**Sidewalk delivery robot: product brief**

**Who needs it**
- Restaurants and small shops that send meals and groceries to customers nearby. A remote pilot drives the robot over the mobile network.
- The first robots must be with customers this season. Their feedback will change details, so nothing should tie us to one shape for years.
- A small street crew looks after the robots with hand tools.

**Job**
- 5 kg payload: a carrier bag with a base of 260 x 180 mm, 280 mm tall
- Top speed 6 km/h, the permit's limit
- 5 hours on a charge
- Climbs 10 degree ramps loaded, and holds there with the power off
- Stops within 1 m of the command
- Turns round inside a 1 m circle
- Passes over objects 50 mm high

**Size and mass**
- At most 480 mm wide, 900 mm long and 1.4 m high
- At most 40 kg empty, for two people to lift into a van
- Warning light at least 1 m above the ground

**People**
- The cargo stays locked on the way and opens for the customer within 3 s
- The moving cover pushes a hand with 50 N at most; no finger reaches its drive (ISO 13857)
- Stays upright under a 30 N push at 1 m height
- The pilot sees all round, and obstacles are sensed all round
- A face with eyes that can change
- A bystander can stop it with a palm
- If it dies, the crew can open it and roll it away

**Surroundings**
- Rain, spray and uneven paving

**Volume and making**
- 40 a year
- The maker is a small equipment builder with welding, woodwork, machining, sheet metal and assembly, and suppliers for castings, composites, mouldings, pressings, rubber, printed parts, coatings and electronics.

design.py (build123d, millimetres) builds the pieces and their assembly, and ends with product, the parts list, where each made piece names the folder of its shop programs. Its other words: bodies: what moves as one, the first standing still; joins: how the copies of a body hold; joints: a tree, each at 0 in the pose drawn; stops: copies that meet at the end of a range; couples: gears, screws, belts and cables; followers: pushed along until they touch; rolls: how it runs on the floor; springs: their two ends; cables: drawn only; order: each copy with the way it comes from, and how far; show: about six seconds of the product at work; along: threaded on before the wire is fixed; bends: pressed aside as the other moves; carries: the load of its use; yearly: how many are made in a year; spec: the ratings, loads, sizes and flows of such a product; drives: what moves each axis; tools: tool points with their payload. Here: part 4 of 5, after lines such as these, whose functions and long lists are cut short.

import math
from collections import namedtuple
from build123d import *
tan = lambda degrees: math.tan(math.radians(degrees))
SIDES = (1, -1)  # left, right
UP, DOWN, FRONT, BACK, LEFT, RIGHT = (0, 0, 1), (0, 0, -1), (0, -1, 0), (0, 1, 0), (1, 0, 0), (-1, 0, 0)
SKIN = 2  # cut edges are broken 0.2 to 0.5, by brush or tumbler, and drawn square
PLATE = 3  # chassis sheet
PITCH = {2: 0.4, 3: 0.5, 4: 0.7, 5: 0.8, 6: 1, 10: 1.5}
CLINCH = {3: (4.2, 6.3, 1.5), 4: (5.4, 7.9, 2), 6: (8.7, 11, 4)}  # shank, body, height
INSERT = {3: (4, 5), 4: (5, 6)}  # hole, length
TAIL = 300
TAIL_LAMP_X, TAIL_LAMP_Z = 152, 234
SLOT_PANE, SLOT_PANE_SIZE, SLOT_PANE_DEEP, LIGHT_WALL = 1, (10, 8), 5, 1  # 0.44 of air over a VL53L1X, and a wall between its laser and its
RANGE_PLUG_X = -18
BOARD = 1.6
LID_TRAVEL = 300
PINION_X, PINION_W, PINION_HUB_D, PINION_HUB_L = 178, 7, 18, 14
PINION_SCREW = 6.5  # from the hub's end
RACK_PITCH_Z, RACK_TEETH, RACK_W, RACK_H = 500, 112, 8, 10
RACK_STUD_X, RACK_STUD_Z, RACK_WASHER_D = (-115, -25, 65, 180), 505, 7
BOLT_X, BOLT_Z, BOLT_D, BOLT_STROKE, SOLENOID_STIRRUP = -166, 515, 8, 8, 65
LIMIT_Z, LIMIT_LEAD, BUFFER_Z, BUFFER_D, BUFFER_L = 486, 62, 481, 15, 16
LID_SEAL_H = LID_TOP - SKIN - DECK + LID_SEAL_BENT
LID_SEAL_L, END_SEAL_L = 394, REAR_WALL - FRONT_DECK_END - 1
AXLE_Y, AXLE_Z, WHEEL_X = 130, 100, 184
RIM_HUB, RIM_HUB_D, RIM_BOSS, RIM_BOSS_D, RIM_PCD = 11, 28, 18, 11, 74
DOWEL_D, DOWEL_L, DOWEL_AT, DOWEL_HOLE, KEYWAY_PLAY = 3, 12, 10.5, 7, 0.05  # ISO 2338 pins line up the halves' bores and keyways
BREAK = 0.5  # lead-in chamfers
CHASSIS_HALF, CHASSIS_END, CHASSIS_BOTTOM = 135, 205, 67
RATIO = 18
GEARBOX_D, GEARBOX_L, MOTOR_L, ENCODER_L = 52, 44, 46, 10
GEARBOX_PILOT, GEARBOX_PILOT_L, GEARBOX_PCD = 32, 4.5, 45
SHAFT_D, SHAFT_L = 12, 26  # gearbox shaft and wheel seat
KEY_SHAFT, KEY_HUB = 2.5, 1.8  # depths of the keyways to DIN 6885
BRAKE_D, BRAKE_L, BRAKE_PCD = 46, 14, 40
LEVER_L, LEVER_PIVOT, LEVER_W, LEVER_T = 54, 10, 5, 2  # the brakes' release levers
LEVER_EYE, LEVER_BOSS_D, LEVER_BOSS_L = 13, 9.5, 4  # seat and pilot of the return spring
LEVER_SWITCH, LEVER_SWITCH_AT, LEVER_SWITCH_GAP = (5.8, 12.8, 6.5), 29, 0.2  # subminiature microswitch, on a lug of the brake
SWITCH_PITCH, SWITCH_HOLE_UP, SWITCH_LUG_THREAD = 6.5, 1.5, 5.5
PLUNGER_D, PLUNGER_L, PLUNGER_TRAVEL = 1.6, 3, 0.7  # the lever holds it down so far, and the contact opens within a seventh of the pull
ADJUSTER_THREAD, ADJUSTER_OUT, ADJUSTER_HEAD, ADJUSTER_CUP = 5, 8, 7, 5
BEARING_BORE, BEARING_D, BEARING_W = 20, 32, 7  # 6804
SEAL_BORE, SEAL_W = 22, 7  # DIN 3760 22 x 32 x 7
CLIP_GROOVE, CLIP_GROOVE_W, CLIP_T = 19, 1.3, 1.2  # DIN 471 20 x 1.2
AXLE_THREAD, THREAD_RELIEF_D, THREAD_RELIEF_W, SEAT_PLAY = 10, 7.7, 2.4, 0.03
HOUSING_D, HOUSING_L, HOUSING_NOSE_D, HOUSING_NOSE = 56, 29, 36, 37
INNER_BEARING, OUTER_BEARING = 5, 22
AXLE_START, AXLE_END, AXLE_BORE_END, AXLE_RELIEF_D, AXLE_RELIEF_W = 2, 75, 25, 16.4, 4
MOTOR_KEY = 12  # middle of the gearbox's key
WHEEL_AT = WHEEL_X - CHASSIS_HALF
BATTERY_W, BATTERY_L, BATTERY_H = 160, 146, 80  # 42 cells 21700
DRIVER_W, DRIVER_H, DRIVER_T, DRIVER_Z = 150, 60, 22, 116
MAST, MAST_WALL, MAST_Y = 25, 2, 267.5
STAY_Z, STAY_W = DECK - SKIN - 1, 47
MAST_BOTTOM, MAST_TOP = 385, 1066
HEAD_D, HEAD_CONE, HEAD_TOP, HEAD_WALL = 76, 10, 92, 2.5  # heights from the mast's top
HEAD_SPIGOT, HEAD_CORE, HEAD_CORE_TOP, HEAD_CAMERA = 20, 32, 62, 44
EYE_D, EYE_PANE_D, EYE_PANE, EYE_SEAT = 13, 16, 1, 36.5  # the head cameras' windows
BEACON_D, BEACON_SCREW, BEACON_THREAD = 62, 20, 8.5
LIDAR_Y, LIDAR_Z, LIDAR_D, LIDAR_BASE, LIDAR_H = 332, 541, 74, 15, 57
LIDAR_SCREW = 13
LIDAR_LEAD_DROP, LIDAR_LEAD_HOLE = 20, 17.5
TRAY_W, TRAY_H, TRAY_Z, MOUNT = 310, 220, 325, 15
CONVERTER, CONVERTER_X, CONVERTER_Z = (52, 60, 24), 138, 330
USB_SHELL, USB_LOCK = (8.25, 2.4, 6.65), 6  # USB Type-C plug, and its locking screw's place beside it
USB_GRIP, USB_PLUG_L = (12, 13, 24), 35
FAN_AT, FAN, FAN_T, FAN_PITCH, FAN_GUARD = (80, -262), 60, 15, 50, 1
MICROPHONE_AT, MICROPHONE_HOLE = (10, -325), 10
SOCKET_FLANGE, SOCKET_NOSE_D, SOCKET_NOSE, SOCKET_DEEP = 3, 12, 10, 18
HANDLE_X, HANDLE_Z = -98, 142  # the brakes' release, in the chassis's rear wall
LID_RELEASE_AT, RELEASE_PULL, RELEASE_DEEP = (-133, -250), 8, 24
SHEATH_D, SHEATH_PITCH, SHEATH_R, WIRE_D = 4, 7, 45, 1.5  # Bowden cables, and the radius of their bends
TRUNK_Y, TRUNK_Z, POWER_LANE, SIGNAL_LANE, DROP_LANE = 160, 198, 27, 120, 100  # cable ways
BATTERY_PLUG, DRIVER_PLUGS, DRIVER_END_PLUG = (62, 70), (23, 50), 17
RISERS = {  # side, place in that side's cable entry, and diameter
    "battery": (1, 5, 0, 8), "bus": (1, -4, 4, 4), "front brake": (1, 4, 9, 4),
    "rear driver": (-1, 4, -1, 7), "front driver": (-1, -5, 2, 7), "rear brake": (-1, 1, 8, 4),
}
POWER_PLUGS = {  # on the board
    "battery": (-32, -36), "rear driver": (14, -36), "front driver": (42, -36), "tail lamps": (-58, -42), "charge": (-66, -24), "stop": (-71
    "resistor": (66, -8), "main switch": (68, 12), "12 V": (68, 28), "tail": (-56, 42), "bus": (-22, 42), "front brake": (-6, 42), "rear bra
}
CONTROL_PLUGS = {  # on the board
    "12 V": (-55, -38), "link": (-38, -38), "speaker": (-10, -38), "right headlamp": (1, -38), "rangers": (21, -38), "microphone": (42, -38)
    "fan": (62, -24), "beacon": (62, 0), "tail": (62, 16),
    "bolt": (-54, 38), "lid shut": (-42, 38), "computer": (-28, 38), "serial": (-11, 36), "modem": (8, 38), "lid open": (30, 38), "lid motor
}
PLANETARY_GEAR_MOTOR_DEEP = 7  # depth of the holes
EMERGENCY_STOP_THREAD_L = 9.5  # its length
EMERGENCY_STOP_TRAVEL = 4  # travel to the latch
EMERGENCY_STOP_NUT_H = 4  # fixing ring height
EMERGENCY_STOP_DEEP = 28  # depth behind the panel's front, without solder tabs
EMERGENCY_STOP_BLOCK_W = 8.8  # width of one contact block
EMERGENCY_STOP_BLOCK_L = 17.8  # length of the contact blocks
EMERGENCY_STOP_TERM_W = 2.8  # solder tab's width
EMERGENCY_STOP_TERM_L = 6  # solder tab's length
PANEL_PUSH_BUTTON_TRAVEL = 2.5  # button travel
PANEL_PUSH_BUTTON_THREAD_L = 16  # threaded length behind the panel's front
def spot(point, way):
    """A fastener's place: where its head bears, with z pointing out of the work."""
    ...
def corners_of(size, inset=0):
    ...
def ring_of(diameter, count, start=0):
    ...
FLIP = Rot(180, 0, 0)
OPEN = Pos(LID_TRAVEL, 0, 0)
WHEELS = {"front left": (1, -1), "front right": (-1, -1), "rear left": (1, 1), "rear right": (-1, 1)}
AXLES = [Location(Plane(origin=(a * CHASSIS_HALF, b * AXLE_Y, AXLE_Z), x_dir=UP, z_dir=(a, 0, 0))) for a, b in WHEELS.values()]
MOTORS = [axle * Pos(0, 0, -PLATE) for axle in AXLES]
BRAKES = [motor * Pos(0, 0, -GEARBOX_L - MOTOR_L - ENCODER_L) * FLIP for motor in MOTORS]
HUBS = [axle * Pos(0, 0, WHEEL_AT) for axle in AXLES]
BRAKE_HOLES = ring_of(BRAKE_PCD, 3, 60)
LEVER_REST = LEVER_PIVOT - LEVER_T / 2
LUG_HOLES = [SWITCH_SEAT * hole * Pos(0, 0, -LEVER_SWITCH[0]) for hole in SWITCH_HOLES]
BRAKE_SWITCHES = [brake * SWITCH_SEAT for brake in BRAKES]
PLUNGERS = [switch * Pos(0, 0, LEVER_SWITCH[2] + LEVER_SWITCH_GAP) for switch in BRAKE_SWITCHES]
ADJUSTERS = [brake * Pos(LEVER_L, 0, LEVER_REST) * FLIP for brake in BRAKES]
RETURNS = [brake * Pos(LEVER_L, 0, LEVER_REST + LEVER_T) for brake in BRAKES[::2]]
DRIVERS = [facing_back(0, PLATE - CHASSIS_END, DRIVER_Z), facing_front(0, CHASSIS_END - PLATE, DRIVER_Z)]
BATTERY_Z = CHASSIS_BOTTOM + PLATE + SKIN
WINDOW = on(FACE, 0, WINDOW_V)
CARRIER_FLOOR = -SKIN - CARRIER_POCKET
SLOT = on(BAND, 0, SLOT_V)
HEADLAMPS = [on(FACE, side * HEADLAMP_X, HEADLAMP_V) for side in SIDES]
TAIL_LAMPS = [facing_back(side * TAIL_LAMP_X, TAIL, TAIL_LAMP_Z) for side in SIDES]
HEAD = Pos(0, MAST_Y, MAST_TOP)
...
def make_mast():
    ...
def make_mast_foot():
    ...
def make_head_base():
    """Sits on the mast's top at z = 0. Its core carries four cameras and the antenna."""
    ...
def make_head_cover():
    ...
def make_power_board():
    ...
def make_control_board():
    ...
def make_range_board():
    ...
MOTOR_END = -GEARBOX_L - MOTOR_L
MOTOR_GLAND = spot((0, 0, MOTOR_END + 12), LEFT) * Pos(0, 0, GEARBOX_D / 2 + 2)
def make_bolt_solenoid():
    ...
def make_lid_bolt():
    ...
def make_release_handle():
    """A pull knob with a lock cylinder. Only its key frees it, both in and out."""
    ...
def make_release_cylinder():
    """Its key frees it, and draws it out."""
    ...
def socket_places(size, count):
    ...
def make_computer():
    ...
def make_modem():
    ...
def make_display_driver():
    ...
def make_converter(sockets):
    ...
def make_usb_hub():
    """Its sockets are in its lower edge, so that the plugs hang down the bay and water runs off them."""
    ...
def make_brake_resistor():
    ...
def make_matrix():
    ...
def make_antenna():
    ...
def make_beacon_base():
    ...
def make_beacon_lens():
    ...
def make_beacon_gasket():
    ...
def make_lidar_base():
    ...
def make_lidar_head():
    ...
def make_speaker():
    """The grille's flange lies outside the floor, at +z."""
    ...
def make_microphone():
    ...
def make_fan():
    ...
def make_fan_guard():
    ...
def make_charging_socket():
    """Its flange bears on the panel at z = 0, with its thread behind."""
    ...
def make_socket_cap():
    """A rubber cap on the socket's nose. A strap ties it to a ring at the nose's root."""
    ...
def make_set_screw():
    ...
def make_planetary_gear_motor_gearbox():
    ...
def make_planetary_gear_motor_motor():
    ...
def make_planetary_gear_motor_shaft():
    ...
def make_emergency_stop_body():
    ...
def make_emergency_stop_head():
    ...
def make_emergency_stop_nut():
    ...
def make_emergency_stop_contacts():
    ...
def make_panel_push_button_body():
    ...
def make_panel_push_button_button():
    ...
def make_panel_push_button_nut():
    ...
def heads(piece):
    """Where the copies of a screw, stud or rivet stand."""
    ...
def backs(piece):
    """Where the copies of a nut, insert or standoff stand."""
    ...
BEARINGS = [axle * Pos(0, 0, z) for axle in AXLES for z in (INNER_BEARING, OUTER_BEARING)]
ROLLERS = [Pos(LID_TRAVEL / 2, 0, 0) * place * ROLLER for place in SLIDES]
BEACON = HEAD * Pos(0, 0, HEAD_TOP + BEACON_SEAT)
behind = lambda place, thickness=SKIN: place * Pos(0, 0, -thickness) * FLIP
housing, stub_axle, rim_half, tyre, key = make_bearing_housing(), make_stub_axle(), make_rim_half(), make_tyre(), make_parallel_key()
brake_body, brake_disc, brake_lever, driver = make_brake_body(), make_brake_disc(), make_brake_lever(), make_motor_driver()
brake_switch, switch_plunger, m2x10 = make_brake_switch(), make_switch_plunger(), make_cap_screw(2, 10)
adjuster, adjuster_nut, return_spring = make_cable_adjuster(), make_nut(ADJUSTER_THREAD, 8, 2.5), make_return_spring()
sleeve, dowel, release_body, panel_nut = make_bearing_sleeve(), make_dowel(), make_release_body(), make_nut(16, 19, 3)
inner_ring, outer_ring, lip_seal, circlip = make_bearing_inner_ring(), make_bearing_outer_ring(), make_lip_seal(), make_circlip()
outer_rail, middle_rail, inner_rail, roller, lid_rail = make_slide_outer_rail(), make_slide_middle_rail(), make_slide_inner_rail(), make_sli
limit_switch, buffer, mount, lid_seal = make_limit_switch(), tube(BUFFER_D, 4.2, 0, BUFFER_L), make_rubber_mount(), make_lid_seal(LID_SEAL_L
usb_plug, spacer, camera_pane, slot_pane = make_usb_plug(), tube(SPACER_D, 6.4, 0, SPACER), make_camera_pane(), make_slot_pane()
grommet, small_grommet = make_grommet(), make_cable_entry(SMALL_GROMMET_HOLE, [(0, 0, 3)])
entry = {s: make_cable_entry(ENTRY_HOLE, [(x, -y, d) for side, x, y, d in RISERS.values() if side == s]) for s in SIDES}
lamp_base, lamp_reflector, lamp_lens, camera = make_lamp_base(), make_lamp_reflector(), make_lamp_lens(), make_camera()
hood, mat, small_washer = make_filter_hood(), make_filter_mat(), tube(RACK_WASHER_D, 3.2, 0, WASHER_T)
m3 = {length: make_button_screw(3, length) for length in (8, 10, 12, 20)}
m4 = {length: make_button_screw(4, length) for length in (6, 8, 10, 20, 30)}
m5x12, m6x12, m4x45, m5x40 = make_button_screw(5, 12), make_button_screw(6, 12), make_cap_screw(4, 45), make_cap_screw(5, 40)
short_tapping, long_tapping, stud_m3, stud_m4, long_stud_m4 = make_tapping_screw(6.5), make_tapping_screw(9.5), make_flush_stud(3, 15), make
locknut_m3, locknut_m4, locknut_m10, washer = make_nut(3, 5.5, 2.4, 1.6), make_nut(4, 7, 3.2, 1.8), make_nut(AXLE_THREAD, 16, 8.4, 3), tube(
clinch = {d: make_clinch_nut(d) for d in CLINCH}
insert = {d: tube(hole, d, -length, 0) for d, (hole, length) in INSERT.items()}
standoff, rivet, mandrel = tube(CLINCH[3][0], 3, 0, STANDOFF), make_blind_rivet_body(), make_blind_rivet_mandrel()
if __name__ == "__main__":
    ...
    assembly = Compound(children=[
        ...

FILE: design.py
        *[place * brake_lever for place in BRAKES],  # Brake lever
        *[place * brake_switch for place in BRAKE_SWITCHES],  # Brake switch
        *[place * switch_plunger for place in PLUNGERS],  # Switch plunger
        *[place * adjuster for place in ADJUSTERS],  # Cable adjuster
        *[place * adjuster_nut for place in ADJUSTERS],  # Adjuster nut
        *[place * return_spring for place in RETURNS],  # Return spring
        *[place * housing for place in AXLES],  # Bearing housing
        *[place * outer_ring for place in BEARINGS],  # Bearing outer ring
        *[place * inner_ring for place in BEARINGS],  # Bearing inner ring
        *[place * Pos(0, 0, INNER_BEARING + BEARING_W) * sleeve for place in AXLES],  # Bearing sleeve
        *[place * Pos(0, 0, HOUSING_NOSE - SEAL_W) * lip_seal for place in AXLES],  # Lip seal
        *[place * stub_axle for place in AXLES],  # Stub axle
        *[place * Pos(0, 0, INNER_BEARING - CLIP_T) * circlip for place in AXLES],  # Circlip
        *[place * Pos(SHAFT_D / 2 - KEY_SHAFT, 0, z) * Rot(0, 90, 0) * key for place in AXLES for z in (MOTOR_KEY, WHEEL_AT)],  # Key
        *[place * turn * rim_half for place in HUBS for turn in (FLIP, Pos())],  # Rim half
        *[place * dowel for hub in HUBS for place in at(hub, DOWEL_HOLES, -DOWEL_L / 2)],  # Dowel
        *[place * tyre for place in HUBS],  # Tyre
        *[place * Pos(0, 0, RIM_HUB) * washer for place in HUBS],  # Wheel washer
        *[place * Pos(0, 0, RIM_HUB + 2) * locknut_m10 for place in HUBS],  # Wheel nut
        OPEN * make_lid(),  # Lid-1
        *[place * lid_rail for place in RAILS],  # Lid rail
        *[place * outer_rail for place in SLIDES],  # Slide outer rail
        *[Pos(LID_TRAVEL / 2, 0, 0) * place * middle_rail for place in SLIDES],  # Slide middle rail
        *[place * roller for place in ROLLERS],  # Slide roller
        *[OPEN * place * inner_rail for place in SLIDES],  # Slide inner rail
        RACK * make_rack(),  # Rack-1
        *[place * Pos(0, 0, -SKIN - RACK_W) * FLIP * small_washer for place in places("rack")],  # Rack washer
        PINION * make_pinion(),  # Pinion-1
        PINION * spot((PINION_HUB_D / 2, 0, PINION_SCREW), LEFT) * make_set_screw(),  # Set screw-1
        Pos() * make_pinion_guard(),  # Pinion guard-1
        LID_MOTOR * make_planetary_gear_motor_gearbox(),  # Lid gearbox-1
        LID_MOTOR * make_planetary_gear_motor_motor(),  # Lid motor-1
        LID_MOTOR * make_planetary_gear_motor_shaft(),  # Lid motor shaft-1
        BOLT * make_bolt_solenoid(),  # Bolt solenoid-1
        BOLT * make_lid_bolt(),  # Lid bolt-1
        *[place * limit_switch for place in LIMITS],  # Limit switch
        *[place * buffer for place in BUFFERS],  # Buffer
        WINDOW * make_window(),  # Window-1
        WINDOW * make_bezel(),  # Bezel-1
        WINDOW * make_display_carrier(),  # Display carrier-1
        WINDOW * Pos(0, 0, CARRIER_FLOOR) * make_matrix(),  # LED matrix-1
        *[place * camera for place in CAMERAS],  # Camera
        SLOT * make_slot_insert(),  # Slot insert-1
        *[place * slot_pane for place in at(SLOT, SLOT_PANES, -SLOT_PANE_DEEP)],  # Slot pane
        RANGE * make_range_board(),  # Range board-1
        *[place * lamp_base for place in HEADLAMPS],  # Headlamp base
        *[place * lamp_reflector for place in HEADLAMPS],  # Headlamp reflector
        *[place * lamp_lens for place in HEADLAMPS],  # Headlamp lens
        *[place * lamp_base for place in TAIL_LAMPS],  # Tail lamp base
        *[place * lamp_reflector for place in TAIL_LAMPS],  # Tail lamp reflector
        *[place * lamp_lens for place in TAIL_LAMPS],  # Tail lamp lens
        FOOT * make_mast_foot(),  # Mast foot-1
        Pos(0, MAST_Y, MAST_BOTTOM) * make_mast(),  # Mast-1
        Pos(0, MAST_Y, STAY_Z) * make_mast_seal(),  # Mast seal-1
        HEAD * make_head_base(),  # Head base-1
        HEAD * make_head_cover(),  # Head cover-1
        *[HEAD * place * Pos(0, 0, EYE_SEAT - HEAD_CORE / 2) * camera_pane for place in HEAD_CAMERAS],  # Camera pane
        HEAD * Pos(0, 0, HEAD_CORE_TOP) * make_antenna(),  # Antenna-1
        BEACON * make_beacon_base(),  # Beacon base-1
        BEACON * make_beacon_lens(),  # Beacon lens-1
        BEACON * make_beacon_gasket(),  # Beacon gasket-1
        Pos(0, TAIL, LIDAR_Z) * make_lidar_bracket(),  # Lidar bracket-1
        LIDAR * make_lidar_base(),  # Lidar base-1
        LIDAR * make_lidar_head(),  # Lidar head-1
        *[place * mount for place in at(TRAY, MOUNT_HOLES, -SKIN - MOUNT)],  # Rubber mount
        TRAY * make_electronics_tray(),  # Electronics tray-1
        UNITS[0][0] * make_computer(),  # Computer-1
        UNITS[1][0] * make_modem(),  # Modem-1
        UNITS[2][0] * make_display_driver(),  # Display driver-1
        CONTROL * make_control_board(),  # Control board-1
        POWER * make_power_board(),  # Power board-1
        CONVERTERS[0] * make_converter(3),  # 5 V converter-1
        CONVERTERS[1] * make_converter(2),  # 12 V converter-1
        HUB * make_usb_hub(),  # USB hub-1
        *[HUB * port * usb_plug for port in HUB_PORTS],  # USB plug
        RESISTOR * make_brake_resistor(),  # Brake resistor-1
        FUSE_COVER * make_fuse_cover(),  # Fuse cover-1
        SPEAKER * make_speaker(),  # Loudspeaker-1
        under_floor(*MICROPHONE_AT) * make_microphone(),  # Microphone-1
        FAN_PLACE * make_fan(),  # Fan-1
        FAN_PLACE * Pos(0, 0, FAN_T) * make_fan_guard(),  # Fan guard-1
        *[place * hood for place in FILTERS],  # Filter hood
        *[place * mat for place in FILTERS],  # Filter mat
        BUTTON * make_panel_push_button_body(),  # Main switch-1
        BUTTON * make_panel_push_button_button(),  # Main switch button-1
        BUTTON * make_panel_push_button_nut(),  # Switch nut-1
        STOP * make_emergency_stop_body(),  # Stop switch-1
        STOP * make_emergency_stop_head(),  # Stop button-1
        STOP * make_emergency_stop_nut(),  # Stop nut-1
        STOP * make_emergency_stop_contacts(),  # Stop contacts-1
        SOCKET * make_charging_socket(),  # Charging socket-1
        SOCKET * Rot(0, 0, 180) * make_socket_cap(),  # Socket cap-1
        behind(SOCKET) * panel_nut,  # Socket nut-1
        HANDLE * release_body,  # Brake release-1
        HANDLE * make_release_handle(),  # Brake release handle-1
        LID_RELEASE * release_body,  # Lid release-1
        LID_RELEASE * make_release_cylinder(),  # Lid release cylinder-1
        *[place * panel_nut for place in (behind(HANDLE, PLATE), behind(LID_RELEASE))],  # Release nut
        ENTRIES[0] * entry[1],  # Left cable entry-1
        ENTRIES[1] * entry[-1],  # Right cable entry-1
        *[place * grommet for place in FRONT_GROMMETS + REAR_GROMMETS],  # Grommet
        *[place * small_grommet for place in (*LIMIT_GROMMETS, LIDAR_GROMMET)],  # Small grommet
        *[place * m3[8] for place in heads(M3X8)],  # Button screw M3x8
        *[place * m3[10] for place in heads("Black screw M3x10")],  # Black screw M3x10
        *[place * m3[12] for place in heads("Button screw M3x12")],  # Button screw M3x12
        *[place * m3[20] for place in heads("Button screw M3x20")],  # Button screw M3x20
        *[place * m4[6] for place in heads("Button screw M4x6")],  # Button screw M4x6
        *[place * m4[8] for place in heads(M4X8)],  # Button screw M4x8
        *[place * m4[10] for place in heads(M4X10)],  # Button screw M4x10
        *[place * m4[10] for place in heads("Black screw M4x10")],  # Black screw M4x10
        *[place * m4[20] for place in heads("Button screw M4x20")],  # Button screw M4x20
        *[place * m4[30] for place in heads("Button screw M4x30")],  # Button screw M4x30
        *[place * m5x12 for place in heads("Button screw M5x12")],  # Button screw M5x12
        *[place * m6x12 for place in heads("Button screw M6x12")],  # Button screw M6x12
        *[place * m2x10 for place in heads("Cap screw M2x10")],  # Cap screw M2x10
        *[place * m4x45 for place in heads("Cap screw M4x45")],  # Cap screw M4x45
        *[place * m5x40 for place in heads("Cap screw M5x40")],  # Cap screw M5x40
        *[place * short_tapping for place in heads("Tapping screw 2.2x6.5")],  # Tapping screw 2.2x6.5
        *[place * long_tapping for place in heads("Tapping screw 2.2x9.5")],  # Tapping screw 2.2x9.5
        *[place * FLIP * stud_m3 for place in heads("Flush stud M3x15")],  # Flush stud M3x15
        *[place * FLIP * stud_m4 for place in heads("Flush stud M4x10")],  # Flush stud M4x10
        *[place * FLIP * long_stud_m4 for place in heads("Flush stud M4x15")],  # Flush stud M4x15
        *[place * rivet for place in heads(RIVET)],  # Blind rivet
        *[place * mandrel for place in heads(RIVET)],  # Rivet mandrel
        *[place * clinch[3] for place in backs(NUT3)],  # Clinch nut M3
        *[place * clinch[4] for place in backs(NUT4)],  # Clinch nut M4
        *[place * clinch[6] for place in backs("Clinch nut M6")],  # Clinch nut M6
        *[place * locknut_m3 for place in backs("Locknut M3")],  # Locknut M3
        *[place * locknut_m4 for place in backs("Locknut M4")],  # Locknut M4
        *[place * insert[3] for place in backs("Insert M3")],  # Insert M3
        *[place * insert[4] for place in backs("Insert M4")],  # Insert M4
        *[place * standoff for place in backs("Standoff M3x10")],  # Standoff M3x10
    ])


# ======== Product


def numbers(v):
    return [round(c, 4) + 0 for c in v]


def axis_of(place, sign=1):
    return numbers(place.z_axis.direction * sign)


def copies(piece, count):
    return [f"{piece}-{k + 1}" for k in range(count)]


def named(name, role):
    """The copies of one set of fasteners; role is "screw" or "nut"."""
    piece, sets = getattr(FIXINGS[name], role), list(FIXINGS)
    before = sum(len(FIXINGS[other].places) for other in sets[: sets.index(name)] if getattr(FIXINGS[other], role) == piece)
    return [f"{piece}-{before + k + 1}" for k in range(len(FIXINGS[name].places))]


def put(names, way=None, travel=60):
    return {"put": [names] if isinstance(names, str) else names, **({"from": numbers(way), "travel": travel} if way else {})}

def fit(role, sets, sign, travel):
    """Steps that put in these sets of fasteners, one for each direction."""
    ways = {}
    for name in sets:
        for copy, place in zip(named(name, role), FIXINGS[name].places):
            ways.setdefault(tuple(axis_of(place, sign)), []).extend([copy, copy.replace(RIVET, "Rivet mandrel")] if RIVET in copy else [copy])
    return [put(names, way, travel) for way, names in ways.items()]


screw = lambda *sets, travel=25: fit("screw", sets, 1, travel)
nut = lambda *sets, travel=12: fit("nut", sets, -1, travel)


def pressed(host, *more):
    """A piece with its clinch nuts, standoffs or inserts pressed in, and what else goes on at the bench."""
    sets = [name for name, f in FIXINGS.items() if f.host == host]
    inserts = [name for name in sets if FIXINGS[name].nut.startswith("Insert")]
    return {"group": host[:-2].lower() + host[-2:] * host.startswith("Lid rail"), "steps": [put(host), *nut(*[name for name in sets if name not in inserts]), *fit("nut", inserts, 1, 12), *more]}


def tapped(d, points, z, depth):
    return [{"male": False, "d": d, "pitch": PITCH[d], "from": numbers((x, y, z)), "to": numbers((x, y, z + depth))} for x, y in points]


def tapped_at(d, spots, depth):
    return [{"male": False, "d": d, "pitch": PITCH[d], "from": numbers(place.position), "to": numbers((place * Pos(0, 0, -depth)).position)} for place in spots]


def fine_thread(d, male, start, end):
    return [{"male": male, "d": d, "pitch": 1, "from": [0, 0, start], "to": [0, 0, end]}]


def made(folder, material, finish, **more):
    return {"folder": folder, "material": material, "finish": finish, **more}


def bought(name, material, finish, grams, **more):
    return {"bought": name, "material": material, "finish": finish, "grams": grams, **more}


def lead(d, *corners, finish="black rubber", ends=("body", "body"), radius=None):
    """A cable through these corners, each rounded to a radius, or to a little over three diameters."""
    points = [Vector(c) for c in corners]
    ways = [(b - a).normalized() for a, b in zip(points, points[1:])]
    through = [(ends[0], points[0], ways[0])]
    for corner, a, b in zip(points[1:], ways, ways[1:]):
        reach = (radius or 3.1 * d) * tan(a.get_angle(b) / 2)
        through += [("body", corner - a * reach, a), ("body", corner + b * reach, b)]
    through.append((ends[1], points[-1], ways[-1]))
    return {"d": d, "finish": finish, "through": [[body, numbers(point), numbers(way)] for body, point, way in through]}


def plug(place, x, y, z, rise):
    """A cable's end on a socket, and its first corner."""
    return [(place * Pos(x, y, z + h)).position for h in (0, rise)]


power = lambda name, rise=20: plug(POWER, *POWER_PLUGS[name], BOARD, rise)
control = lambda name, rise=20: plug(CONTROL, *CONTROL_PLUGS[name], BOARD, rise)
socket = lambda place, size, count, k, rise=22: plug(place, *socket_places(size, count)[k], size[2] - 2, rise)
computer = lambda k, rise=22: socket(*UNITS[0], 7, k, rise)
modem = lambda k, rise=22: socket(*UNITS[1], 3, k, rise)
display = lambda k, rise=22: socket(*UNITS[2], 3, k, rise)
converter_plug = lambda which, k, rise=19: socket(CONVERTERS[which], CONVERTER, 3 - which, k, rise)
hub = lambda k, drop: plug(HUB * HUB_PORTS[k], 0, 0, USB_PLUG_L, drop)
stop_tab = lambda s: plug(STOP, s * EMERGENCY_STOP_BLOCK_W / 2, 0.8 * EMERGENCY_STOP_TERM_W - EMERGENCY_STOP_BLOCK_L / 2, -EMERGENCY_STOP_DEEP - EMERGENCY_STOP_TERM_L, 2.25 * s - 11.75)
driver_plug = lambda which, x, rise: plug(DRIVERS[which], x, DRIVER_H / 2 - 7, DRIVER_T - 2, rise)
driver_end = lambda which, s: (DRIVERS[which] * Pos(s * (DRIVER_W / 2 - 2), DRIVER_END_PLUG, DRIVER_T / 2)).position
edge_plug = lambda name: [(POWER * Pos(POWER_PLUGS[name][0], POWER_PLUGS[name][1] - y, BOARD + 4.2)).position for y in (0, 18)]


def riser(name, low, y):
    """From the chassis up through the floor, and back into the rear bay."""
    side, x, dy, _ = RISERS[name]
    return [(side * POWER_LANE + x, *c) for c in ((TRUNK_Y + dy, low), (TRUNK_Y + dy, TRUNK_Z - dy), (y, TRUNK_Z - dy))]


def lane(x, dz, rear, front):
    """From the rear bay forward under the tub into the nose."""
    return [(x, rear, TRUNK_Z + dz), (x, front, TRUNK_Z + dz)]


def past_converter(x, y, to):
    """Down between the power board and a converter, and over to a lane."""
    return [(x, y, CONVERTER_Z - 40), (to, y, CONVERTER_Z - 80)]


def down_mast(x, y, to):
    return [(x, MAST_Y + y, MAST_BOTTOM - 20), (DROP_LANE, MAST_Y + y, MAST_BOTTOM - 20), *past_converter(DROP_LANE, MAST_Y + y, to)]


def camera_lead(k, x, y):
    """Down the mast, through a drip loop, and up to a socket of its own on the hub."""
    end, bend = hub(k, 37 + 3 * k)
    return lead(2, *plug(CAMERAS[k + 1], 0, 0, 0, -11), (x, MAST_Y + y, MAST_TOP + 18), (x, MAST_Y + y, bend.Z), bend, end, finish="blue rubber")


def stop_lead(s):
    """From one contact of the stop button through a service loop to the power board."""
    end, bend = stop_tab(s)
    way = plug(POWER, POWER_PLUGS["stop"][0], POWER_PLUGS["stop"][1] + 2.5 * s, BOARD, 22)
    return lead(3, end, bend, *[(x, bend.Y, z) for x, z in ((185, 460), (185, 400), (DROP_LANE - 8, 385), (DROP_LANE - 8, way[1].Z))], (DROP_LANE - 8, way[1].Y, way[1].Z), *way[::-1])


def brake_release(axle, s):
    """A Bowden cable from the knob to one axle, in one wide bend. Its sheath bears in the right lever's adjuster and its wire's nipple in the left one's, so both move alike."""
    left, right = (ADJUSTERS[list(WHEELS).index(f"{axle} {hand}")] for hand in ("left", "right"))
    cup = lambda adjuster, out=0: (adjuster * Pos(0, 0, ADJUSTER_OUT + ADJUSTER_HEAD - ADJUSTER_CUP + out)).position
    start, mouth = plug(HANDLE, s * SHEATH_PITCH / 2, 0, -RELEASE_DEEP, -3.5), cup(right, ADJUSTER_CUP + 3.5)
    way = [*start, (start[0].X, mouth.Y, (HANDLE_Z + mouth.Z) / 2), mouth]
    return [
        lead(SHEATH_D, *way, cup(right), ends=("brake release", f"{axle} right lever"), radius=SHEATH_R),
        lead(WIRE_D, *way, cup(left), finish="stainless steel", ends=("brake release", f"{axle} left lever"), radius=SHEATH_R),
    ]


def switch_lead(brake):
    """From a lever's switch into its brake, whose lead carries the two cores on."""
    x, y, z = LEVER_SWITCH_AT + LEVER_SWITCH[0] / 2, 14, LEVER_REST - LEVER_SWITCH[2] / 2
    return lead(1.5, *[(brake * Pos(*point, z)).position for point in ((x, LEVER_SWITCH[1] / 2), (x, y), (math.sqrt((BRAKE_D / 2) ** 2 - y**2), y))])


CHASSIS_SIDE = CHASSIS_HALF - 17  # cable way beside the battery
BATTERY_LEAD_Z = BATTERY_Z + BATTERY_PLUG[1]
BRAKE_X, BRAKE_LEAD = BRAKES[0].position.X - BRAKE_L, 13  # their backs, and the leads' places there

# Rails: battery 25.2 V (21 to 29.4 V), 24 A peak -> power board.
#   Motor rail: 30 A fuse -> contactor -> two drivers, each limited to 12 A from the rail, 4 A back into it and 10 A a motor -> four motors with Hall sensors and encoders.
#   What the pack won't take in braking, a chopper burns in the brake resistor: it switches on at 31.5 V, and then takes 8 A or 250 W.
#   Precharge, across the contactor alone: 0.3 A PTC and 10 ohms, for the half second that an output of the controller starts.
#   Logic rail: 5 A fuse -> main switch -> 12 V 6 A and 5 V 5 A converters, and the stop chain.
#   Charging socket, 4 A -> diode -> 5 A fuse -> battery, so its contacts are dead. The charger's plug earths the third one, which holds contactor and drivers off and the brakes on.
#   Stop chain: stop button's first contact -> 2 A fuse -> the switches of the four brake levers -> the resistor's thermal switch -> the contactor's coil, the drivers' enable line
#   with the precharge, and four brakes in two pairs: 0.2 A each to lift, then half the voltage by PWM. So a robot whose brakes are released by hand can't be armed.
#   Stop button, second contact -> the lid's bridge, and the controller's input. It also clears a latch that holds the watchdog off until the pilot starts the robot anew.
#   The button, the watchdog or the main switch makes wheels and lid dead and closes the brakes. The controller reads the chain, the charger's contact and the motor rail:
#   it closes the contactor only on a precharged rail, and doesn't start while a stuck contact keeps the rail up.
#   12 V -> control board -> computer 2 A, modem 0.5 A, lid motor 0.8 A by its bridge, with its encoder, bolt 0.5 A, four lamps, beacon and fan by transistors, limit switches, loudspeaker, microphone, range board.
#   5 V -> display driver -> matrix 3 A; 5 V -> USB hub 1.4 A -> four head cameras and the lidar. Hub, face camera, display driver and control board hang on the computer's USB,
#   the antenna on the modem; the drivers listen on CAN.
#   The rear panel's leads end in the rear bay, and have slack for 150 of travel; the front panel's have slack for 250. Each panel is drawn off so far, and unplugged.
CABLES = [
    lead(
        8, *[(x, y, BATTERY_LEAD_Z) for x, y in ((BATTERY_PLUG[0], BATTERY_L / 2 - 6), (BATTERY_PLUG[0], 96), (POWER_LANE + RISERS["battery"][1], 120))],
        *riser("battery", BATTERY_LEAD_Z, edge_plug("battery")[0].Y), edge_plug("battery")[0], finish="red rubber",
    ),
    lead(7, driver_plug(1, -DRIVER_PLUGS[0], 1)[0], *riser("rear driver", DRIVER_Z + 23, edge_plug("rear driver")[0].Y), *edge_plug("rear driver")[::-1], finish="red rubber"),
    lead(7, driver_end(0, 1), (-CHASSIS_SIDE, driver_end(0, 1).Y, 133), (-CHASSIS_SIDE, TRUNK_Y + 2, 133), *riser("front driver", 133, edge_plug("front driver")[0].Y), *edge_plug("front driver")[::-1], finish="red rubber"),
    lead(4, driver_plug(1, DRIVER_PLUGS[0], 1)[0], *riser("bus", DRIVER_Z + 23, 284), *power("bus", 27)[::-1]),
    lead(4, driver_end(1, 1), *[(CHASSIS_SIDE, driver_end(k, 1).Y, 133) for k in (1, 0)], driver_end(0, -1)),
    *[lead(5, *plug(MOTORS[k] * MOTOR_GLAND, 0, 0, 0, 21), *driver_plug(int(b > 0), a * b * DRIVER_PLUGS[1], 14)[::-1]) for k, (a, b) in enumerate(WHEELS.values())],
    lead(
        4, *[(x, -AXLE_Y, AXLE_Z + BRAKE_LEAD) for x in (BRAKE_X, 0)], (0, -108, 135), (100, -108, 140), (100, TRUNK_Y + RISERS["front brake"][2], 155),
        *riser("front brake", 155, 276), (POWER_LANE + RISERS["front brake"][1], 276, 215), (6, 277, 240), (6, 284, 270), *power("front brake", 27)[::-1],
    ),
    lead(4, *[(x, AXLE_Y, AXLE_Z + BRAKE_LEAD) for x in (-BRAKE_X, 0)], (0, TRUNK_Y + RISERS["rear brake"][2], 152), *riser("rear brake", 152, 284), *power("rear brake", 27)[::-1]),
    *[lead(4, *[(x * BRAKE_X, s * AXLE_Y, AXLE_Z - BRAKE_LEAD) for x in SIDES]) for s in SIDES],
    *map(switch_lead, BRAKES),
    *brake_release("front", 1), *brake_release("rear", -1),
    lead(SHEATH_D, *plug(LID_RELEASE, 0, 0, -RELEASE_DEEP, -30), *[(BOLT_X, -272, z) for z in (330, BOLT_Z)], (BOLT * Pos(0, 0, SOLENOID_STIRRUP)).position, radius=SHEATH_R),
    lead(WIRE_D, *plug(BOLT, 0, 0, SOLENOID_STIRRUP, -13), finish="stainless steel", ends=("body", "bolt")),
    lead(4, *plug(BUTTON, 0, 0, -36, -16), (-56, 283, 245), (-56, 283, 290), *power("main switch", 26)[::-1]),
    lead(4, *plug(SOCKET, 0, 0, -SOCKET_DEEP, -31), (DROP_LANE, 294, 400), (DROP_LANE, 294, power("charge")[0].Z), *power("charge", 26)[::-1]),
    lead(4, *plug(RESISTOR * RESISTOR_GLAND, 0, 0, 0, 20), (-92, 283, 266), *power("resistor", 26)[::-1]),
    *map(stop_lead, SIDES),
    lead(4, *power("5 V", 28), *converter_plug(0, 2)[::-1]),
    lead(3, *converter_plug(0, 1, 17), *[(x, 286, hub(5, 21)[1].Z) for x in (CONVERTER_X, hub(5, 21)[1].X)], *hub(5, 21)[::-1]),
    lead(4, *power("12 V", 28), *converter_plug(1, 0)[::-1]),
    lead(4, *converter_plug(0, 0), (SIGNAL_LANE + 5, 284, 250), *lane(SIGNAL_LANE + 5, 4, 284, -212), *display(2)[::-1]),
    lead(4, *converter_plug(1, 1), (-SIGNAL_LANE - 6, 284, 250), *lane(-SIGNAL_LANE - 6, 4, 284, -206), *control("12 V")[::-1]),
    lead(4, *power("link", 22), (-SIGNAL_LANE + 6, 281, 320), *lane(-SIGNAL_LANE + 6, 4, 281, -206), *control("link")[::-1]),
    lead(4, *power("tail", 22), (DROP_LANE + 10, 281, 320), *past_converter(DROP_LANE + 10, 281, SIGNAL_LANE), *lane(SIGNAL_LANE, -8, 281, -268), *control("tail", 76)[::-1]),
    lead(3, *plug(TAIL_LAMPS[0], -2, 0, 0, -12), (TAIL_LAMP_X + 2, 293, 258), (108, 293, 258), *[(x, 278, z) for x, z in ((90, 258), (90, 174), (58, 174))], *power("tail lamps", 21)[::-1]),
    lead(3, *plug(TAIL_LAMPS[0], 2, 0, 0, -10), *plug(TAIL_LAMPS[1], -2, 0, 0, -10)[::-1]),
    lead(3, (0, MAST_Y, MAST_TOP + HEAD_TOP), (0, MAST_Y, MAST_TOP + HEAD_CORE_TOP - 8), (5.5, MAST_Y + 5, MAST_TOP + 20), *down_mast(5.5, 5, SIGNAL_LANE - 5), *lane(SIGNAL_LANE - 5, -4, MAST_Y + 5, -228), *control("beacon", 42)[::-1]),
    lead(4, (5.5, MAST_Y - 5, MAST_TOP + HEAD_CORE_TOP), *down_mast(5.5, -5, SIGNAL_LANE - 4), *lane(SIGNAL_LANE - 4, 4, MAST_Y - 5, -236), *modem(2, 36)[::-1]),
    *[camera_lead(k, x, y) for k, (x, y) in enumerate(((-7.5, -5), (-4.5, -5), (-4.5, 5), (-7.5, 5)))],
    lead(
        3, (0, LIDAR_Y, LIDAR_Z), *[(0, y, LIDAR_Z - LIDAR_LEAD_DROP) for y in (LIDAR_Y, TAIL - 18)], (-185, 280, 500),
        *[(x, 278, hub(4, 11)[1].Z) for x in (-185, hub(4, 11)[1].X)], *hub(4, 11)[::-1], finish="blue rubber",
    ),
    lead(
        4, *hub(6, 33), (-DROP_LANE, 276, 374), *past_converter(-DROP_LANE, 276, -SIGNAL_LANE),
        *lane(-SIGNAL_LANE, 8, 276, -246), *computer(0, 24)[::-1], finish="blue rubber",
    ),
    lead(3, *plug(CAMERAS[0], 0, 0, 0, -24), *[(x, -290, z) for x, z in ((-130, 440), (-130, 310))], *computer(4, 66)[::-1], finish="blue rubber"),
    lead(4, *control("computer", 60), *computer(2)[::-1]),
    lead(4, *control("serial", 60), *computer(3)[::-1]),
    lead(4, *control("modem", 44), *modem(1, 30)[::-1]),
    lead(4, *computer(6), *modem(0, 44)[::-1], finish="blue rubber"),
    lead(4, *computer(5, 34), *display(0, 66)[::-1], finish="blue rubber"),
    lead(5, *display(1, 120), (170, -310, 247), (170, -300, 370), *plug(WINDOW, 52, -20, CARRIER_FLOOR, -40)[::-1], finish="grey rubber"),
    lead(4, *plug(LID_MOTOR, *LID_MOTOR_PLUG, -15), (120, -280, 440), *control("lid motor", 76)[::-1]),
    lead(3, *control("bolt", 76), (-99, -262, 470), *plug(BOLT * spot((0, -11, 30), (0, -1, 0)), 0, 0, 0, 30)[::-1]),
    *[lead(3, *[(place * Pos(x, 0, z)).position for x, z in ((-22, 6), (-LIMIT_LEAD, 6), (-LIMIT_LEAD, -112))], *control(name, 84)[::-1]) for place, name in zip(LIMITS, ("lid shut", "lid open"))],
    lead(3, *plug(HEADLAMPS[0], 0, 0, 0, -40), *[(-130, y, 290) for y in (-345, -315)], (8, -300, 260), *control("left headlamp", 80)[::-1]),
    lead(3, *plug(HEADLAMPS[1], 0, 0, 0, -40), *[(90, y, 255) for y in (-350, -322)], (-44, -310, 246), *control("right headlamp", 80)[::-1]),
    lead(4, *plug(RANGE, RANGE_PLUG_X, 0, 0, -30), *[(135, y, 222) for y in (-360, -328)], (-24, -300, 222), *control("rangers", 80)[::-1]),
    lead(3, *plug(SPEAKER, 0, 0, -30, -24), *control("speaker", 44)[::-1]),
    lead(2, *plug(under_floor(*MICROPHONE_AT), 0, 0, -7, -30), *control("microphone", 30)[::-1]),
    lead(2, *plug(FAN_PLACE * spot((-FAN / 2, 0, 10), RIGHT), 0, 0, 0, 20), *control("fan", 20)[::-1]),
]

PINK, BLACK, SHEET, BAR = "#f0b4d2 paint", "black paint", "aluminium 5052-H32", "aluminium 6061-T6"
GEAR_MOTOR = f"brushless planetary gear motor 52 mm, 24 V, 80 W, 3000 rpm, gearbox {RATIO}:1, 3 N m, 8 N m peak, with Hall sensors, magnetic encoder and rear shaft"
BRAKE = "thin spring-applied brake 0.25 N m, 24 V 5 W, bore 6, 46 x 14, with release lever and a tapped lug for its monitor"
BRAKE_SWITCH = "sealed subminiature microswitch 12.8 x 5.8 x 6.5, 30 V 2 A, pin plunger 1.5 N, with leads"
SLIDE = "telescopic ball slide 35 x 12.7 x 350, travel 300, progressive action, 25 kg a pair"
LID_GEAR_MOTOR = "planetary gear motor 36 mm, 12 V, 60 rpm, 3 N m, encoder"  # its gears can be driven back by a hand on the lid
SOLENOID = "solenoid bolt lock 12 V 6 W, bolt 8 mm, stroke 8, sprung shut, with a stirrup for a release cable"
SCANNER = "scanning lidar 360 degrees, 5 V 2.5 W, USB, with its motor"
HEADLAMP, TAIL_LAMP, AMBER = "oval LED marker lamp 72 x 34, white, 12 V 2 W", "oval LED marker lamp 72 x 34, red, 12 V 1 W", "LED warning beacon 62 mm, amber, 12 V 3 W"
LATCHING = "panel push button 19 mm, latching, flush, 5 A"
EMERGENCY_STOP = "emergency stop button 16 mm, 30 mm head, twist release, 2 NC"
PULL_HANDLE, KEY_RELEASE = "Bowden control M16 for two cables, pull knob with lock cylinder and key, locks in and out", "Bowden emergency release M16, with lock cylinder and key"
LID_SEAL, ENTRY = "self-adhesive EPDM V-strip 7 x 0.5 with a slip coat", "slit cable entry for a 32 mm hole, IP54"
FILTER_UNIT = "louvred filter for a 60 mm fan, with mat, IP54"
BLIND_RIVET = "blind rivet 4 x 8, dome, aluminium, grip 3 to 5"

PIECES = {
    "Floor pan": made("floor_pan", SHEET, PINK),
    "Front panel": made("front_panel", SHEET, PINK),
    "Left side panel": made("left_side_panel", SHEET, PINK),
    "Right side panel": made("right_side_panel", SHEET, PINK),
    "Rear panel": made("rear_panel", SHEET, PINK),
    "Front bulkhead": made("front_bulkhead", SHEET, PINK),
    "Rear bulkhead": made("rear_bulkhead", SHEET, PINK),
    "Rear apron": made("rear_apron", SHEET, PINK),
    "Lid": made("lid", SHEET, PINK),
    "Lid rail": made("lid_rail", SHEET, PINK),
    "Lidar bracket": made("lidar_bracket", SHEET, PINK),
    "Tub ledge": made("tub_ledge", SHEET, "aluminium"),
    "Drip shield": made("drip_shield", SHEET, "aluminium"),
    "Cargo tub": made("cargo_tub", "ABS", "grey plastic"),
    "Chassis": made("chassis", SHEET, BLACK),
    "Chassis end": made("chassis_end", SHEET, BLACK),
    "Rear chassis end": made("rear_chassis_end", SHEET, BLACK),
    "Chassis gasket": made("chassis_gasket", "foam", "black foam"),
    "Hatch gasket": made("hatch_gasket", "foam", "black foam"),
    "Mast seal": made("mast_seal", "rubber EPDM", "black rubber"),
    "Battery tray": made("battery_tray", SHEET, "aluminium"),
    "Battery pad": made("battery_pad", "foam", "black foam"),
    "Battery strap": made("battery_strap", SHEET, "aluminium"),
    "Battery hatch": made("battery_hatch", SHEET, BLACK),
    "Electronics tray": made("electronics_tray", SHEET, "aluminium"),
    "Bearing housing": made("bearing_housing", BAR, "black anodised"),
    "Bearing sleeve": made("bearing_sleeve", BAR, "aluminium"),
    "Stub axle": made("stub_axle", "stainless steel 420", "stainless steel", threads=[{"male": True, "d": AXLE_THREAD, "pitch": PITCH[AXLE_THREAD], "from": [0, 0, AXLE_END], "to": [0, 0, WHEEL_AT + RIM_HUB - BREAK + THREAD_RELIEF_W]}]),
    "Rim half": made("rim_half", BAR, "#6e7074 anodised aluminium"),
    "Rack": made("rack", "stainless steel 303", "stainless steel"),
    "Pinion": made("pinion", BAR, "dark grey anodised"),
    "Pinion guard": made("pinion_guard", "PA12", "black plastic"),
    "Fuse cover": made("fuse_cover", "PA12", "black plastic"),
    "Return spring": made("return_spring", "stainless steel 304", "stainless steel"),
    "Window": made("window", "PC", "clear"),
    "Slot pane": made("slot_pane", "acrylic", "clear"),
    "Camera pane": made("camera_pane", "acrylic", "clear"),
    "Bezel": made("bezel", "PA12", "black plastic"),
    "Display carrier": made("display_carrier", "PA12", "black plastic"),
    "Slot insert": made("slot_insert", "PA12", "black plastic"),
    "Mast": made("mast", "aluminium 6063-T6", BLACK),
    "Mast foot": made("mast_foot", BAR, "aluminium"),
    "Head base": made("head_base", "PA12", "black plastic"),
    "Head cover": made("head_cover", "PA12", "black plastic"),
    "Power board": made("power_board", "FR4", "green"),
    "Control board": made("control_board", "FR4", "green"),
    "Range board": made("range_board", "FR4", "black"),
    "Tyre": bought("pneumatic tyre 200 x 50 with block tread and inner tube, 75 kg", "rubber", "black rubber", 560),
    "Gearbox": bought(GEAR_MOTOR, "steel", "steel", 400, threads=tapped(5, ring_of(GEARBOX_PCD, 4, 45), 0, -10)),
    "Gearbox shaft": bought(GEAR_MOTOR, "steel", "steel", 220),
    "Motor stator": bought(GEAR_MOTOR, "steel and copper", BLACK, 420),
    "Motor rotor": bought(GEAR_MOTOR, "steel and magnets", "steel", 160),
    "Motor encoder": bought(GEAR_MOTOR, "aluminium", "aluminium", 40, threads=tapped(3, BRAKE_HOLES, MOTOR_END - ENCODER_L, 7)),
    "Brake body": bought(BRAKE, "mild steel S235", "zinc steel", 110, threads=tapped_at(2, LUG_HOLES, SWITCH_LUG_THREAD)),
    "Brake disc": bought(BRAKE, "steel hub, aluminium disc with linings", "black", 13),
    "Brake lever": bought(BRAKE, "mild steel S235", "zinc steel", 13, threads=tapped(ADJUSTER_THREAD, [(LEVER_L, 0)], LEVER_REST, LEVER_T + LEVER_BOSS_L)),
    "Brake switch": bought(BRAKE_SWITCH, "pbt", "black plastic", 0.6),
    "Switch plunger": bought(BRAKE_SWITCH, "acetal (POM)", "red plastic", 0.01),
    "Cable adjuster": bought(
        "Bowden cable adjuster M5 for a 4 mm sheath", "nickel brass", "nickel", 3.6,
        threads=[{"male": True, "d": ADJUSTER_THREAD, "pitch": PITCH[ADJUSTER_THREAD], "from": [0, 0, -LEVER_T - LEVER_BOSS_L], "to": [0, 0, ADJUSTER_OUT]}],
    ),
    "Adjuster nut": {"bought": f"ISO4035 M{ADJUSTER_THREAD}", "finish": "stainless steel"},
    "Bearing inner ring": {"bought": "BEARING 6804"},
    "Bearing outer ring": {"bought": "BEARING 6804"},
    "Lip seal": bought("rotary shaft seal 22 x 32 x 7, DIN 3760 type AS with dust lip, nbr, stainless spring", "rubber NBR", "black rubber", 7),
    "Circlip": bought("shaft circlip DIN 471 20 x 1.2, groove 19 x 1.3", "spring steel", "blackened steel", 1.3, flexible=True),
    "Key": bought("parallel key DIN6885 A 4 x 4 x 16, steel C45", "steel C45", "steel", 1.9),
    "Wheel washer": {"bought": "ISO7089 M10", "finish": "blackened steel"},
    "Rack washer": {"bought": "ISO7089 M3", "finish": "stainless steel"},
    "Dowel": {"bought": f"ISO2338 {DOWEL_D}x{DOWEL_L}"},
    "Wheel nut": {"bought": "ISO10511 M10", "finish": "zinc steel"},
    "Battery": bought("lithium-ion battery pack 25.2 V 30 Ah, 40 A, with protection board (BMS) and thermistor", "cells in a plastic case", "blue plastic", 3500),
    "Motor driver": bought("two-channel brushless motor driver 24 V (18 to 55 V), 2 x 15 A, CAN, encoder and 5 V enable inputs", "aluminium", BLACK, 280, threads=tapped(4, DRIVER_HOLES, 0, 9)),
    "Slide outer rail": bought(SLIDE, "zinc steel", "blackened steel", 130),
    "Slide middle rail": bought(SLIDE, "zinc steel", "blackened steel", 122),
    "Slide inner rail": bought(SLIDE, "zinc steel", "blackened steel", 98),
    "Slide roller": bought(SLIDE, "polyurethane", "black plastic", 0.3),
    "Lid gearbox": bought(LID_GEAR_MOTOR, "steel", "steel", 181.7, threads=tapped(3, LID_MOTOR_HOLES, 0, -PLANETARY_GEAR_MOTOR_DEEP)),
    "Lid motor": bought(LID_GEAR_MOTOR, "nickel steel", "nickel", 227),
    "Lid motor shaft": bought(LID_GEAR_MOTOR, "steel", "steel", 11),
    "Bolt solenoid": bought(SOLENOID, "steel and copper", "zinc steel", 110, threads=tapped(3, [(x, 0) for x in BOLT_HOLES], 0, 8)),
    "Lid bolt": bought(SOLENOID, "steel", "steel", 34),
    "Limit switch": bought("flat inductive proximity sensor 28 x 12, 12 V, range 4 mm on aluminium", "pbt", "yellow plastic", 15),
    "Buffer": bought("rubber buffer 15 x 16 on a steel sleeve 8 x 4.2", "rubber bonded to steel", "black rubber", 7),
    **{f"{end} lid seal": bought(f"{LID_SEAL}, {LID_SEAL_H:g} high when free, {LID_SEAL_L} long", "rubber EPDM", "black rubber", 3) for end in ("Front", "Rear")},
    "End lid seal": bought(f"{LID_SEAL}, {LID_SEAL_H + SKIN:g} high when free, {END_SEAL_L} long", "rubber EPDM", "black rubber", 3, flexible=True),
    "Gutter seal": bought("self-adhesive closed-cell EPDM foam strip 6 x 6", "foam", "black foam", 2),
    "Spacer": bought("spacer ring 6.4 x 11 x 2", "aluminium", "aluminium", 0.35),
    "LED matrix": bought("LED matrix panel 64 x 32, 4 mm pitch, 5 V 15 W", "pc", "#39434e plastic", 230, threads=tapped(3, MATRIX_HOLES, 0, 7)),
    "Camera": bought("wide-angle camera module 1080p, 24 x 24, USB 5 V 1 W", "aluminium", "black plastic", 12),
    "Headlamp base": bought(HEADLAMP, "abs", "black plastic", 12),
    "Headlamp reflector": bought(HEADLAMP, "abs", "chrome", 6),
    "Headlamp lens": bought(HEADLAMP, "pc", "clear", 10),
    "Tail lamp base": bought(TAIL_LAMP, "abs", "black plastic", 12),
    "Tail lamp reflector": bought(TAIL_LAMP, "abs", "chrome", 6),
    "Tail lamp lens": bought(TAIL_LAMP, "pc", "red plastic", 10),
    "Antenna": bought("combined satellite and 5G antenna 46 x 12, self-adhesive", "abs", "black plastic", 35),
    "Beacon base": bought(AMBER, "abs", "white plastic", 35, threads=tapped(3, [(s * BEACON_SCREW, 0) for s in SIDES], 0, BEACON_THREAD)),
    "Beacon lens": bought(AMBER, "pc", "#ff8a10 plastic", 25),
    "Beacon gasket": bought(AMBER, "rubber EPDM", "black rubber", 1.5),
    "Lidar base": bought(SCANNER, "aluminium", "black plastic", 120, threads=tapped(3, corners_of((2 * LIDAR_SCREW, 2 * LIDAR_SCREW)), 0, 7)),
    "Lidar head": bought(SCANNER, "pc", "black plastic", 70),
    "Rubber mount": bought("rubber buffer mount 15 x 15 M4, two tapped holes", "steel plates, bonded", "black", 7, threads=tapped(4, [(0, 0)], 0, 5) + tapped(4, [(0, 0)], MOUNT, -5)),
    "Computer": bought("embedded video computer 12 V 20 W, with finned case, USB and Ethernet", "aluminium", BLACK, 560),
    "Modem": bought("5G modem and router with satellite receiver, 12 V 6 W", "aluminium", "grey paint", 220),
    "USB hub": bought(
        "self-powered USB 3 hub, five ports, 5 V 0.5 W, with screw-locked Type-C sockets in one edge", "aluminium", BLACK, 110,
        threads=tapped_at(2, [port * Pos(0, USB_LOCK, 0) for port in HUB_PORTS], 5),
    ),
    "USB plug": bought("USB Type-C plug with locking screw M2, moulded on its cable", "pvc", "black plastic", 6, threads=[{"male": True, "d": 2, "pitch": PITCH[2], "from": [0, USB_LOCK, -3.5], "to": [0, USB_LOCK, 0]}]),
    "Brake resistor": bought("aluminium-housed braking resistor 3.9 ohm, 300 J a stop, with thermal switch 100 C", "aluminium", "aluminium", 70),
    "Display driver": bought("LED matrix driver HUB75, USB, 5 V 1 W", "abs", "black plastic", 50),
    "5 V converter": bought("DC-DC converter 24 V to 5 V 5 A, input range 18 to 60 V, potted", "aluminium", "aluminium", 120),
    "12 V converter": bought("DC-DC converter 24 V to 12 V 6 A, input range 18 to 60 V, potted", "aluminium", "aluminium", 120),
    "Loudspeaker": bought("waterproof loudspeaker 86 mm with grille, 8 ohm 3 W", "abs and steel", "black plastic", 160),
    "Microphone": bought("electret microphone in a rubber holder with membrane, for a 10 mm hole", "rubber", "black rubber", 2),
    "Fan": bought("axial fan 60 x 60 x 15, 12 V 1.6 W, 28 m3/h", "pbt", "black plastic", 41),
    "Fan guard": bought("stamped finger guard for a 60 mm fan", "zinc steel", "zinc steel", 13),
    "Filter hood": bought(FILTER_UNIT, "abs", "black plastic", 15),
    "Filter mat": bought(FILTER_UNIT, "open-cell foam", "black foam", 0.3),
    "Main switch": bought(LATCHING, "stainless steel 304", "stainless steel", 21.6, threads=fine_thread(19, True, 0, -PANEL_PUSH_BUTTON_THREAD_L)),
    "Main switch button": bought(LATCHING, "stainless steel 304", "stainless steel", 3.6),
    "Switch nut": bought(LATCHING, "nickel brass", "nickel", 4.2, threads=fine_thread(19, False, -SKIN, -SKIN - 3)),
    "Stop switch": bought(EMERGENCY_STOP, "pa", "yellow plastic", 5, threads=fine_thread(16, True, 0, -EMERGENCY_STOP_THREAD_L)),
    "Stop button": bought(EMERGENCY_STOP, "pa", "red plastic", 6),
    "Stop nut": bought(EMERGENCY_STOP, "pa", "black plastic", 1.5, threads=fine_thread(16, False, -SKIN, -SKIN - EMERGENCY_STOP_NUT_H)),
    "Stop contacts": bought(EMERGENCY_STOP, "pa and brass", "black plastic", 5),
    "Brake release": bought(PULL_HANDLE, "nickel brass", "nickel", 24, threads=fine_thread(16, True, 0, -12)),
    "Brake release handle": bought(PULL_HANDLE, "nickel brass", "nickel", 55),
    "Lid release": bought(KEY_RELEASE, "nickel brass", "nickel", 24, threads=fine_thread(16, True, 0, -12)),
    "Lid release cylinder": bought(KEY_RELEASE, "nickel brass", "nickel", 11),
    "Charging socket": bought("sealed circular panel socket M16 x 1, 3 female contacts, 7 A, IP67", "nickel brass", "nickel", 14, threads=fine_thread(16, True, 0, -12)),
    "Socket cap": bought("sealing cap on a strap, for a 12 mm socket nose", "rubber EPDM", "black rubber", 1),
    **{name: bought("panel nut M16 x 1", "nickel brass", "nickel", 2, threads=fine_thread(16, False, 0, 3)) for name in ("Socket nut", "Release nut")},
    "Grommet": bought("nylon snap bushing for a 30 mm hole, bore 27, 2 mm panel", "PA6", "black plastic", 1.5, flexible=True),
    "Small grommet": bought("slit grommet for a 15 mm hole and a 3 mm cable, IP54", "rubber EPDM", "black rubber", 1),
    "Left cable entry": bought(f"{ENTRY}, pierced for 8, 4 and 4 mm", "rubber EPDM", "black rubber", 4),
    "Right cable entry": bought(f"{ENTRY}, pierced for 7, 7 and 4 mm", "rubber EPDM", "black rubber", 4),
    "Set screw": {"bought": "ISO4026 M4x6"},
    **{name: {"bought": "ISO7380 " + name.split()[-1], "finish": "blackened steel" if name.startswith("Black") else "stainless steel"} for name in {f.screw for f in FIXINGS.values()} if name.startswith(("Button", "Black"))},
    **{f"Cap screw {size}": {"bought": f"ISO4762 {size}", "finish": "stainless steel"} for size in ("M2x10", "M4x45", "M5x40")},
    **{f"Tapping screw {size}": {"bought": f"TAPPING {size}", "finish": "blackened steel"} for size in ("2.2x6.5", "2.2x9.5")},
    **{f"Flush stud {size}": {"bought": f"STUD {size}", "finish": finish} for size, finish in (("M3x15", PINK), ("M4x10", PINK), ("M4x15", BLACK))},

    **{f"Clinch nut M{d}": {"bought": f"CLINCH M{d}"} for d in CLINCH},
    **{f"Locknut M{d}": {"bought": f"ISO10511 M{d}", "finish": "stainless steel"} for d in (3, 4)},
    **{f"Insert M{d}": {"bought": f"INSERT M{d}x{length}"} for d, (hole, length) in INSERT.items()},
    "Standoff M3x10": {"bought": "STANDOFF M3x10"},
    RIVET: bought(BLIND_RIVET, "aluminium AlMg3.5", "aluminium", 0.33, set=True),
    "Rivet mandrel": bought(BLIND_RIVET, "mild steel", "zinc steel", 0.37, set=True),
}

LEVER_RATIO = math.degrees(0.5 / LEVER_L)  # two levers share the pull
BODIES, JOINTS, COUPLES, FOLLOWERS, DRIVES, WHEEL_BENCH, MOTOR_STEPS, WHEEL_STEPS = {"body": []}, [], [], [], [], [], [], []
JOINS = [[copy, f.host, "press"] for name, f in FIXINGS.items() if f.host for copy in named(name, "nut")]  # the inserts among these are melted in
for k, (name, (a, b)) in enumerate(WHEELS.items()):
    n, inner, outer, out, back = k + 1, 2 * k + 1, 2 * k + 2, (a, 0, 0), (-a, 0, 0)
    brake, plunger = [f"Brake {part}-{n}" for part in ("body", "disc", "lever")], f"Switch plunger-{n}"
    BODIES[f"{name} wheel"] = [
        *(f"{piece}-{n}" for piece in ("Tyre", "Stub axle", "Bearing sleeve", "Gearbox shaft", "Circlip", "Wheel washer", "Wheel nut")),
        *(f"{piece}-{m}" for piece in ("Rim half", "Dowel", "Key", "Bearing inner ring") for m in (inner, outer)),
        *named(f"{name} rim", "screw"), *named(f"{name} rim", "nut"),
    ]
    BODIES[f"{name} rotor"] = [f"Motor rotor-{n}", brake[1]]
    BODIES[f"{name} lever"] = [brake[2], f"Cable adjuster-{n}", f"Adjuster nut-{n}"]
    BODIES[f"{name} switch"] = [plunger]
    JOINTS += [
        {"name": f"{name} wheel", "type": "hinge", "on": "body", "moves": f"{name} wheel", "at": numbers(HUBS[k].position), "axis": [1, 0, 0]},
        {"name": f"{name} rotor", "type": "hinge", "on": "body", "moves": f"{name} rotor", "at": numbers((MOTORS[k] * Pos(0, 0, -GEARBOX_L - MOTOR_L / 2)).position), "axis": [1, 0, 0]},
        {"name": f"{name} lever", "type": "hinge", "on": "body", "moves": f"{name} lever", "at": numbers((BRAKES[k] * Pos(0, 0, LEVER_PIVOT)).position), "axis": [0, -a, 0], "range": [0, LEVER_RATIO * RELEASE_PULL]},
        {"name": f"{name} switch", "type": "slide", "on": "body", "moves": f"{name} switch", "at": numbers(PLUNGERS[k].position), "axis": axis_of(PLUNGERS[k]), "range": [0, PLUNGER_TRAVEL]},
    ]
    FOLLOWERS.append({"joint": f"{name} switch", "between": [plunger, brake[2]], "toward": 1})
    COUPLES.append({"follows": f"{name} rotor", "drive": f"{name} wheel", "ratio": RATIO, "between": [f"Motor rotor-{n}", f"Gearbox shaft-{n}"], "unit": True})
    COUPLES.append({"follows": f"{name} lever", "drive": "brake release", "ratio": LEVER_RATIO, "cable": True})
    DRIVES.append({"joint": f"{name} wheel", "by": [f"Motor stator-{n}", f"Motor rotor-{n}"], "rated": 3, "peak": 8, "speed": 3000 * 6 / RATIO, "brake": True})
    JOINS += [
        *([f"Dowel-{m}", f"Rim half-{inner}", "press"] for m in (inner, outer)),
        *([f"Bearing inner ring-{m}", f"Stub axle-{n}", "press"] for m in (inner, outer)),
        [f"Lip seal-{n}", f"Bearing housing-{n}", "press"],
        [f"Circlip-{n}", f"Stub axle-{n}", "snap"],
    ]
    rings = lambda m: [f"Bearing outer ring-{m}", f"Bearing inner ring-{m}"]
    WHEEL_BENCH += [
        {"group": f"{name} motor", "steps": [
            put([f"{piece}-{n}" for piece in ("Gearbox", "Gearbox shaft", "Motor stator", "Motor rotor", "Motor encoder")]), put(f"Key-{inner}", UP, 30),
            put(brake, back, 30), *screw(f"{name} brake", travel=40), put([f"Brake switch-{n}", plunger], BRAKES[k].x_axis.direction, 35), *screw(f"{name} switch", travel=40),
            {"group": f"{name} adjuster", "steps": [put(f"Cable adjuster-{n}"), put(f"Adjuster nut-{n}", back, 12)]}, put(f"@{name} adjuster", out, 12),
        ]},
        {"group": f"{name} hub", "steps": [
            put(f"Stub axle-{n}"), put(rings(outer), back, 35), put(f"Bearing housing-{n}", back, 45), put(f"Bearing sleeve-{n}", back, 35), put(rings(inner), back, 20),
            put(f"Circlip-{n}", back, 12), put(f"Lip seal-{n}", out, 50), put(f"Key-{outer}", UP, 30),
        ]},
        {"group": f"{name} tyre", "steps": [
            put(f"Rim half-{inner}"), put([f"Dowel-{m}" for m in (inner, outer)], out, 15), put(f"Tyre-{n}", out, 60), put(f"Rim half-{outer}", out, 40),
            *screw(f"{name} rim", travel=55), *nut(f"{name} rim", travel=20),
        ]},
    ]
    MOTOR_STEPS += [{"put": [f"@{name} motor"], "path": [[-a * (SHAFT_L + 0.5), 0, 0], [0, 0, 12], [0, -b * AXLE_Y, 0], [-a * 30, 0, 0], [0, 0, 120]]}, put(f"@{name} hub", out), *screw(f"{name} housing", travel=50)]
    WHEEL_STEPS += [put(f"@{name} tyre", out, 80), put(f"Wheel washer-{n}", out, 30), put(f"Wheel nut-{n}", out, 30)]

CONTROLS = {  # the moving and the fixed part, the place, and the travel out of the panel. Each stays where it is set by a catch of its own
    "main switch": (["Main switch button-1", "Main switch-1"], BUTTON, -PANEL_PUSH_BUTTON_TRAVEL),
    "stop": (["Stop button-1", "Stop switch-1"], STOP, -EMERGENCY_STOP_TRAVEL),
    "brake release": (["Brake release handle-1", "Brake release-1"], HANDLE, RELEASE_PULL),
    "lid release": (["Lid release cylinder-1", "Lid release-1"], LID_RELEASE, RELEASE_PULL),  # its wire draws the bolt, but isn't pushed by it
}
LID_SEALS = [f"{end} lid seal-1" for end in ("Front", "Rear", "End")]
LID_SETS = ("Front rail", "Rear rail", "Front lid studs", "Rear lid studs", "rack")
RACK_WASHERS = copies("Rack washer", len(RACK_STUD_X))
BODIES |= {
    "lid": ["Lid-1", *copies("Lid rail", 2), *copies("Slide inner rail", 2), "Rack-1", *RACK_WASHERS, *(copy for name in LID_SETS for role in ("screw", "nut") for copy in named(name, role))],
    "pinion": ["Pinion-1", "Set screw-1", "Lid motor shaft-1"],
    "bolt": ["Lid bolt-1"],
    "lidar head": ["Lidar head-1"],
    **{name: pair[:1] for name, (pair, _, _) in CONTROLS.items()},
}
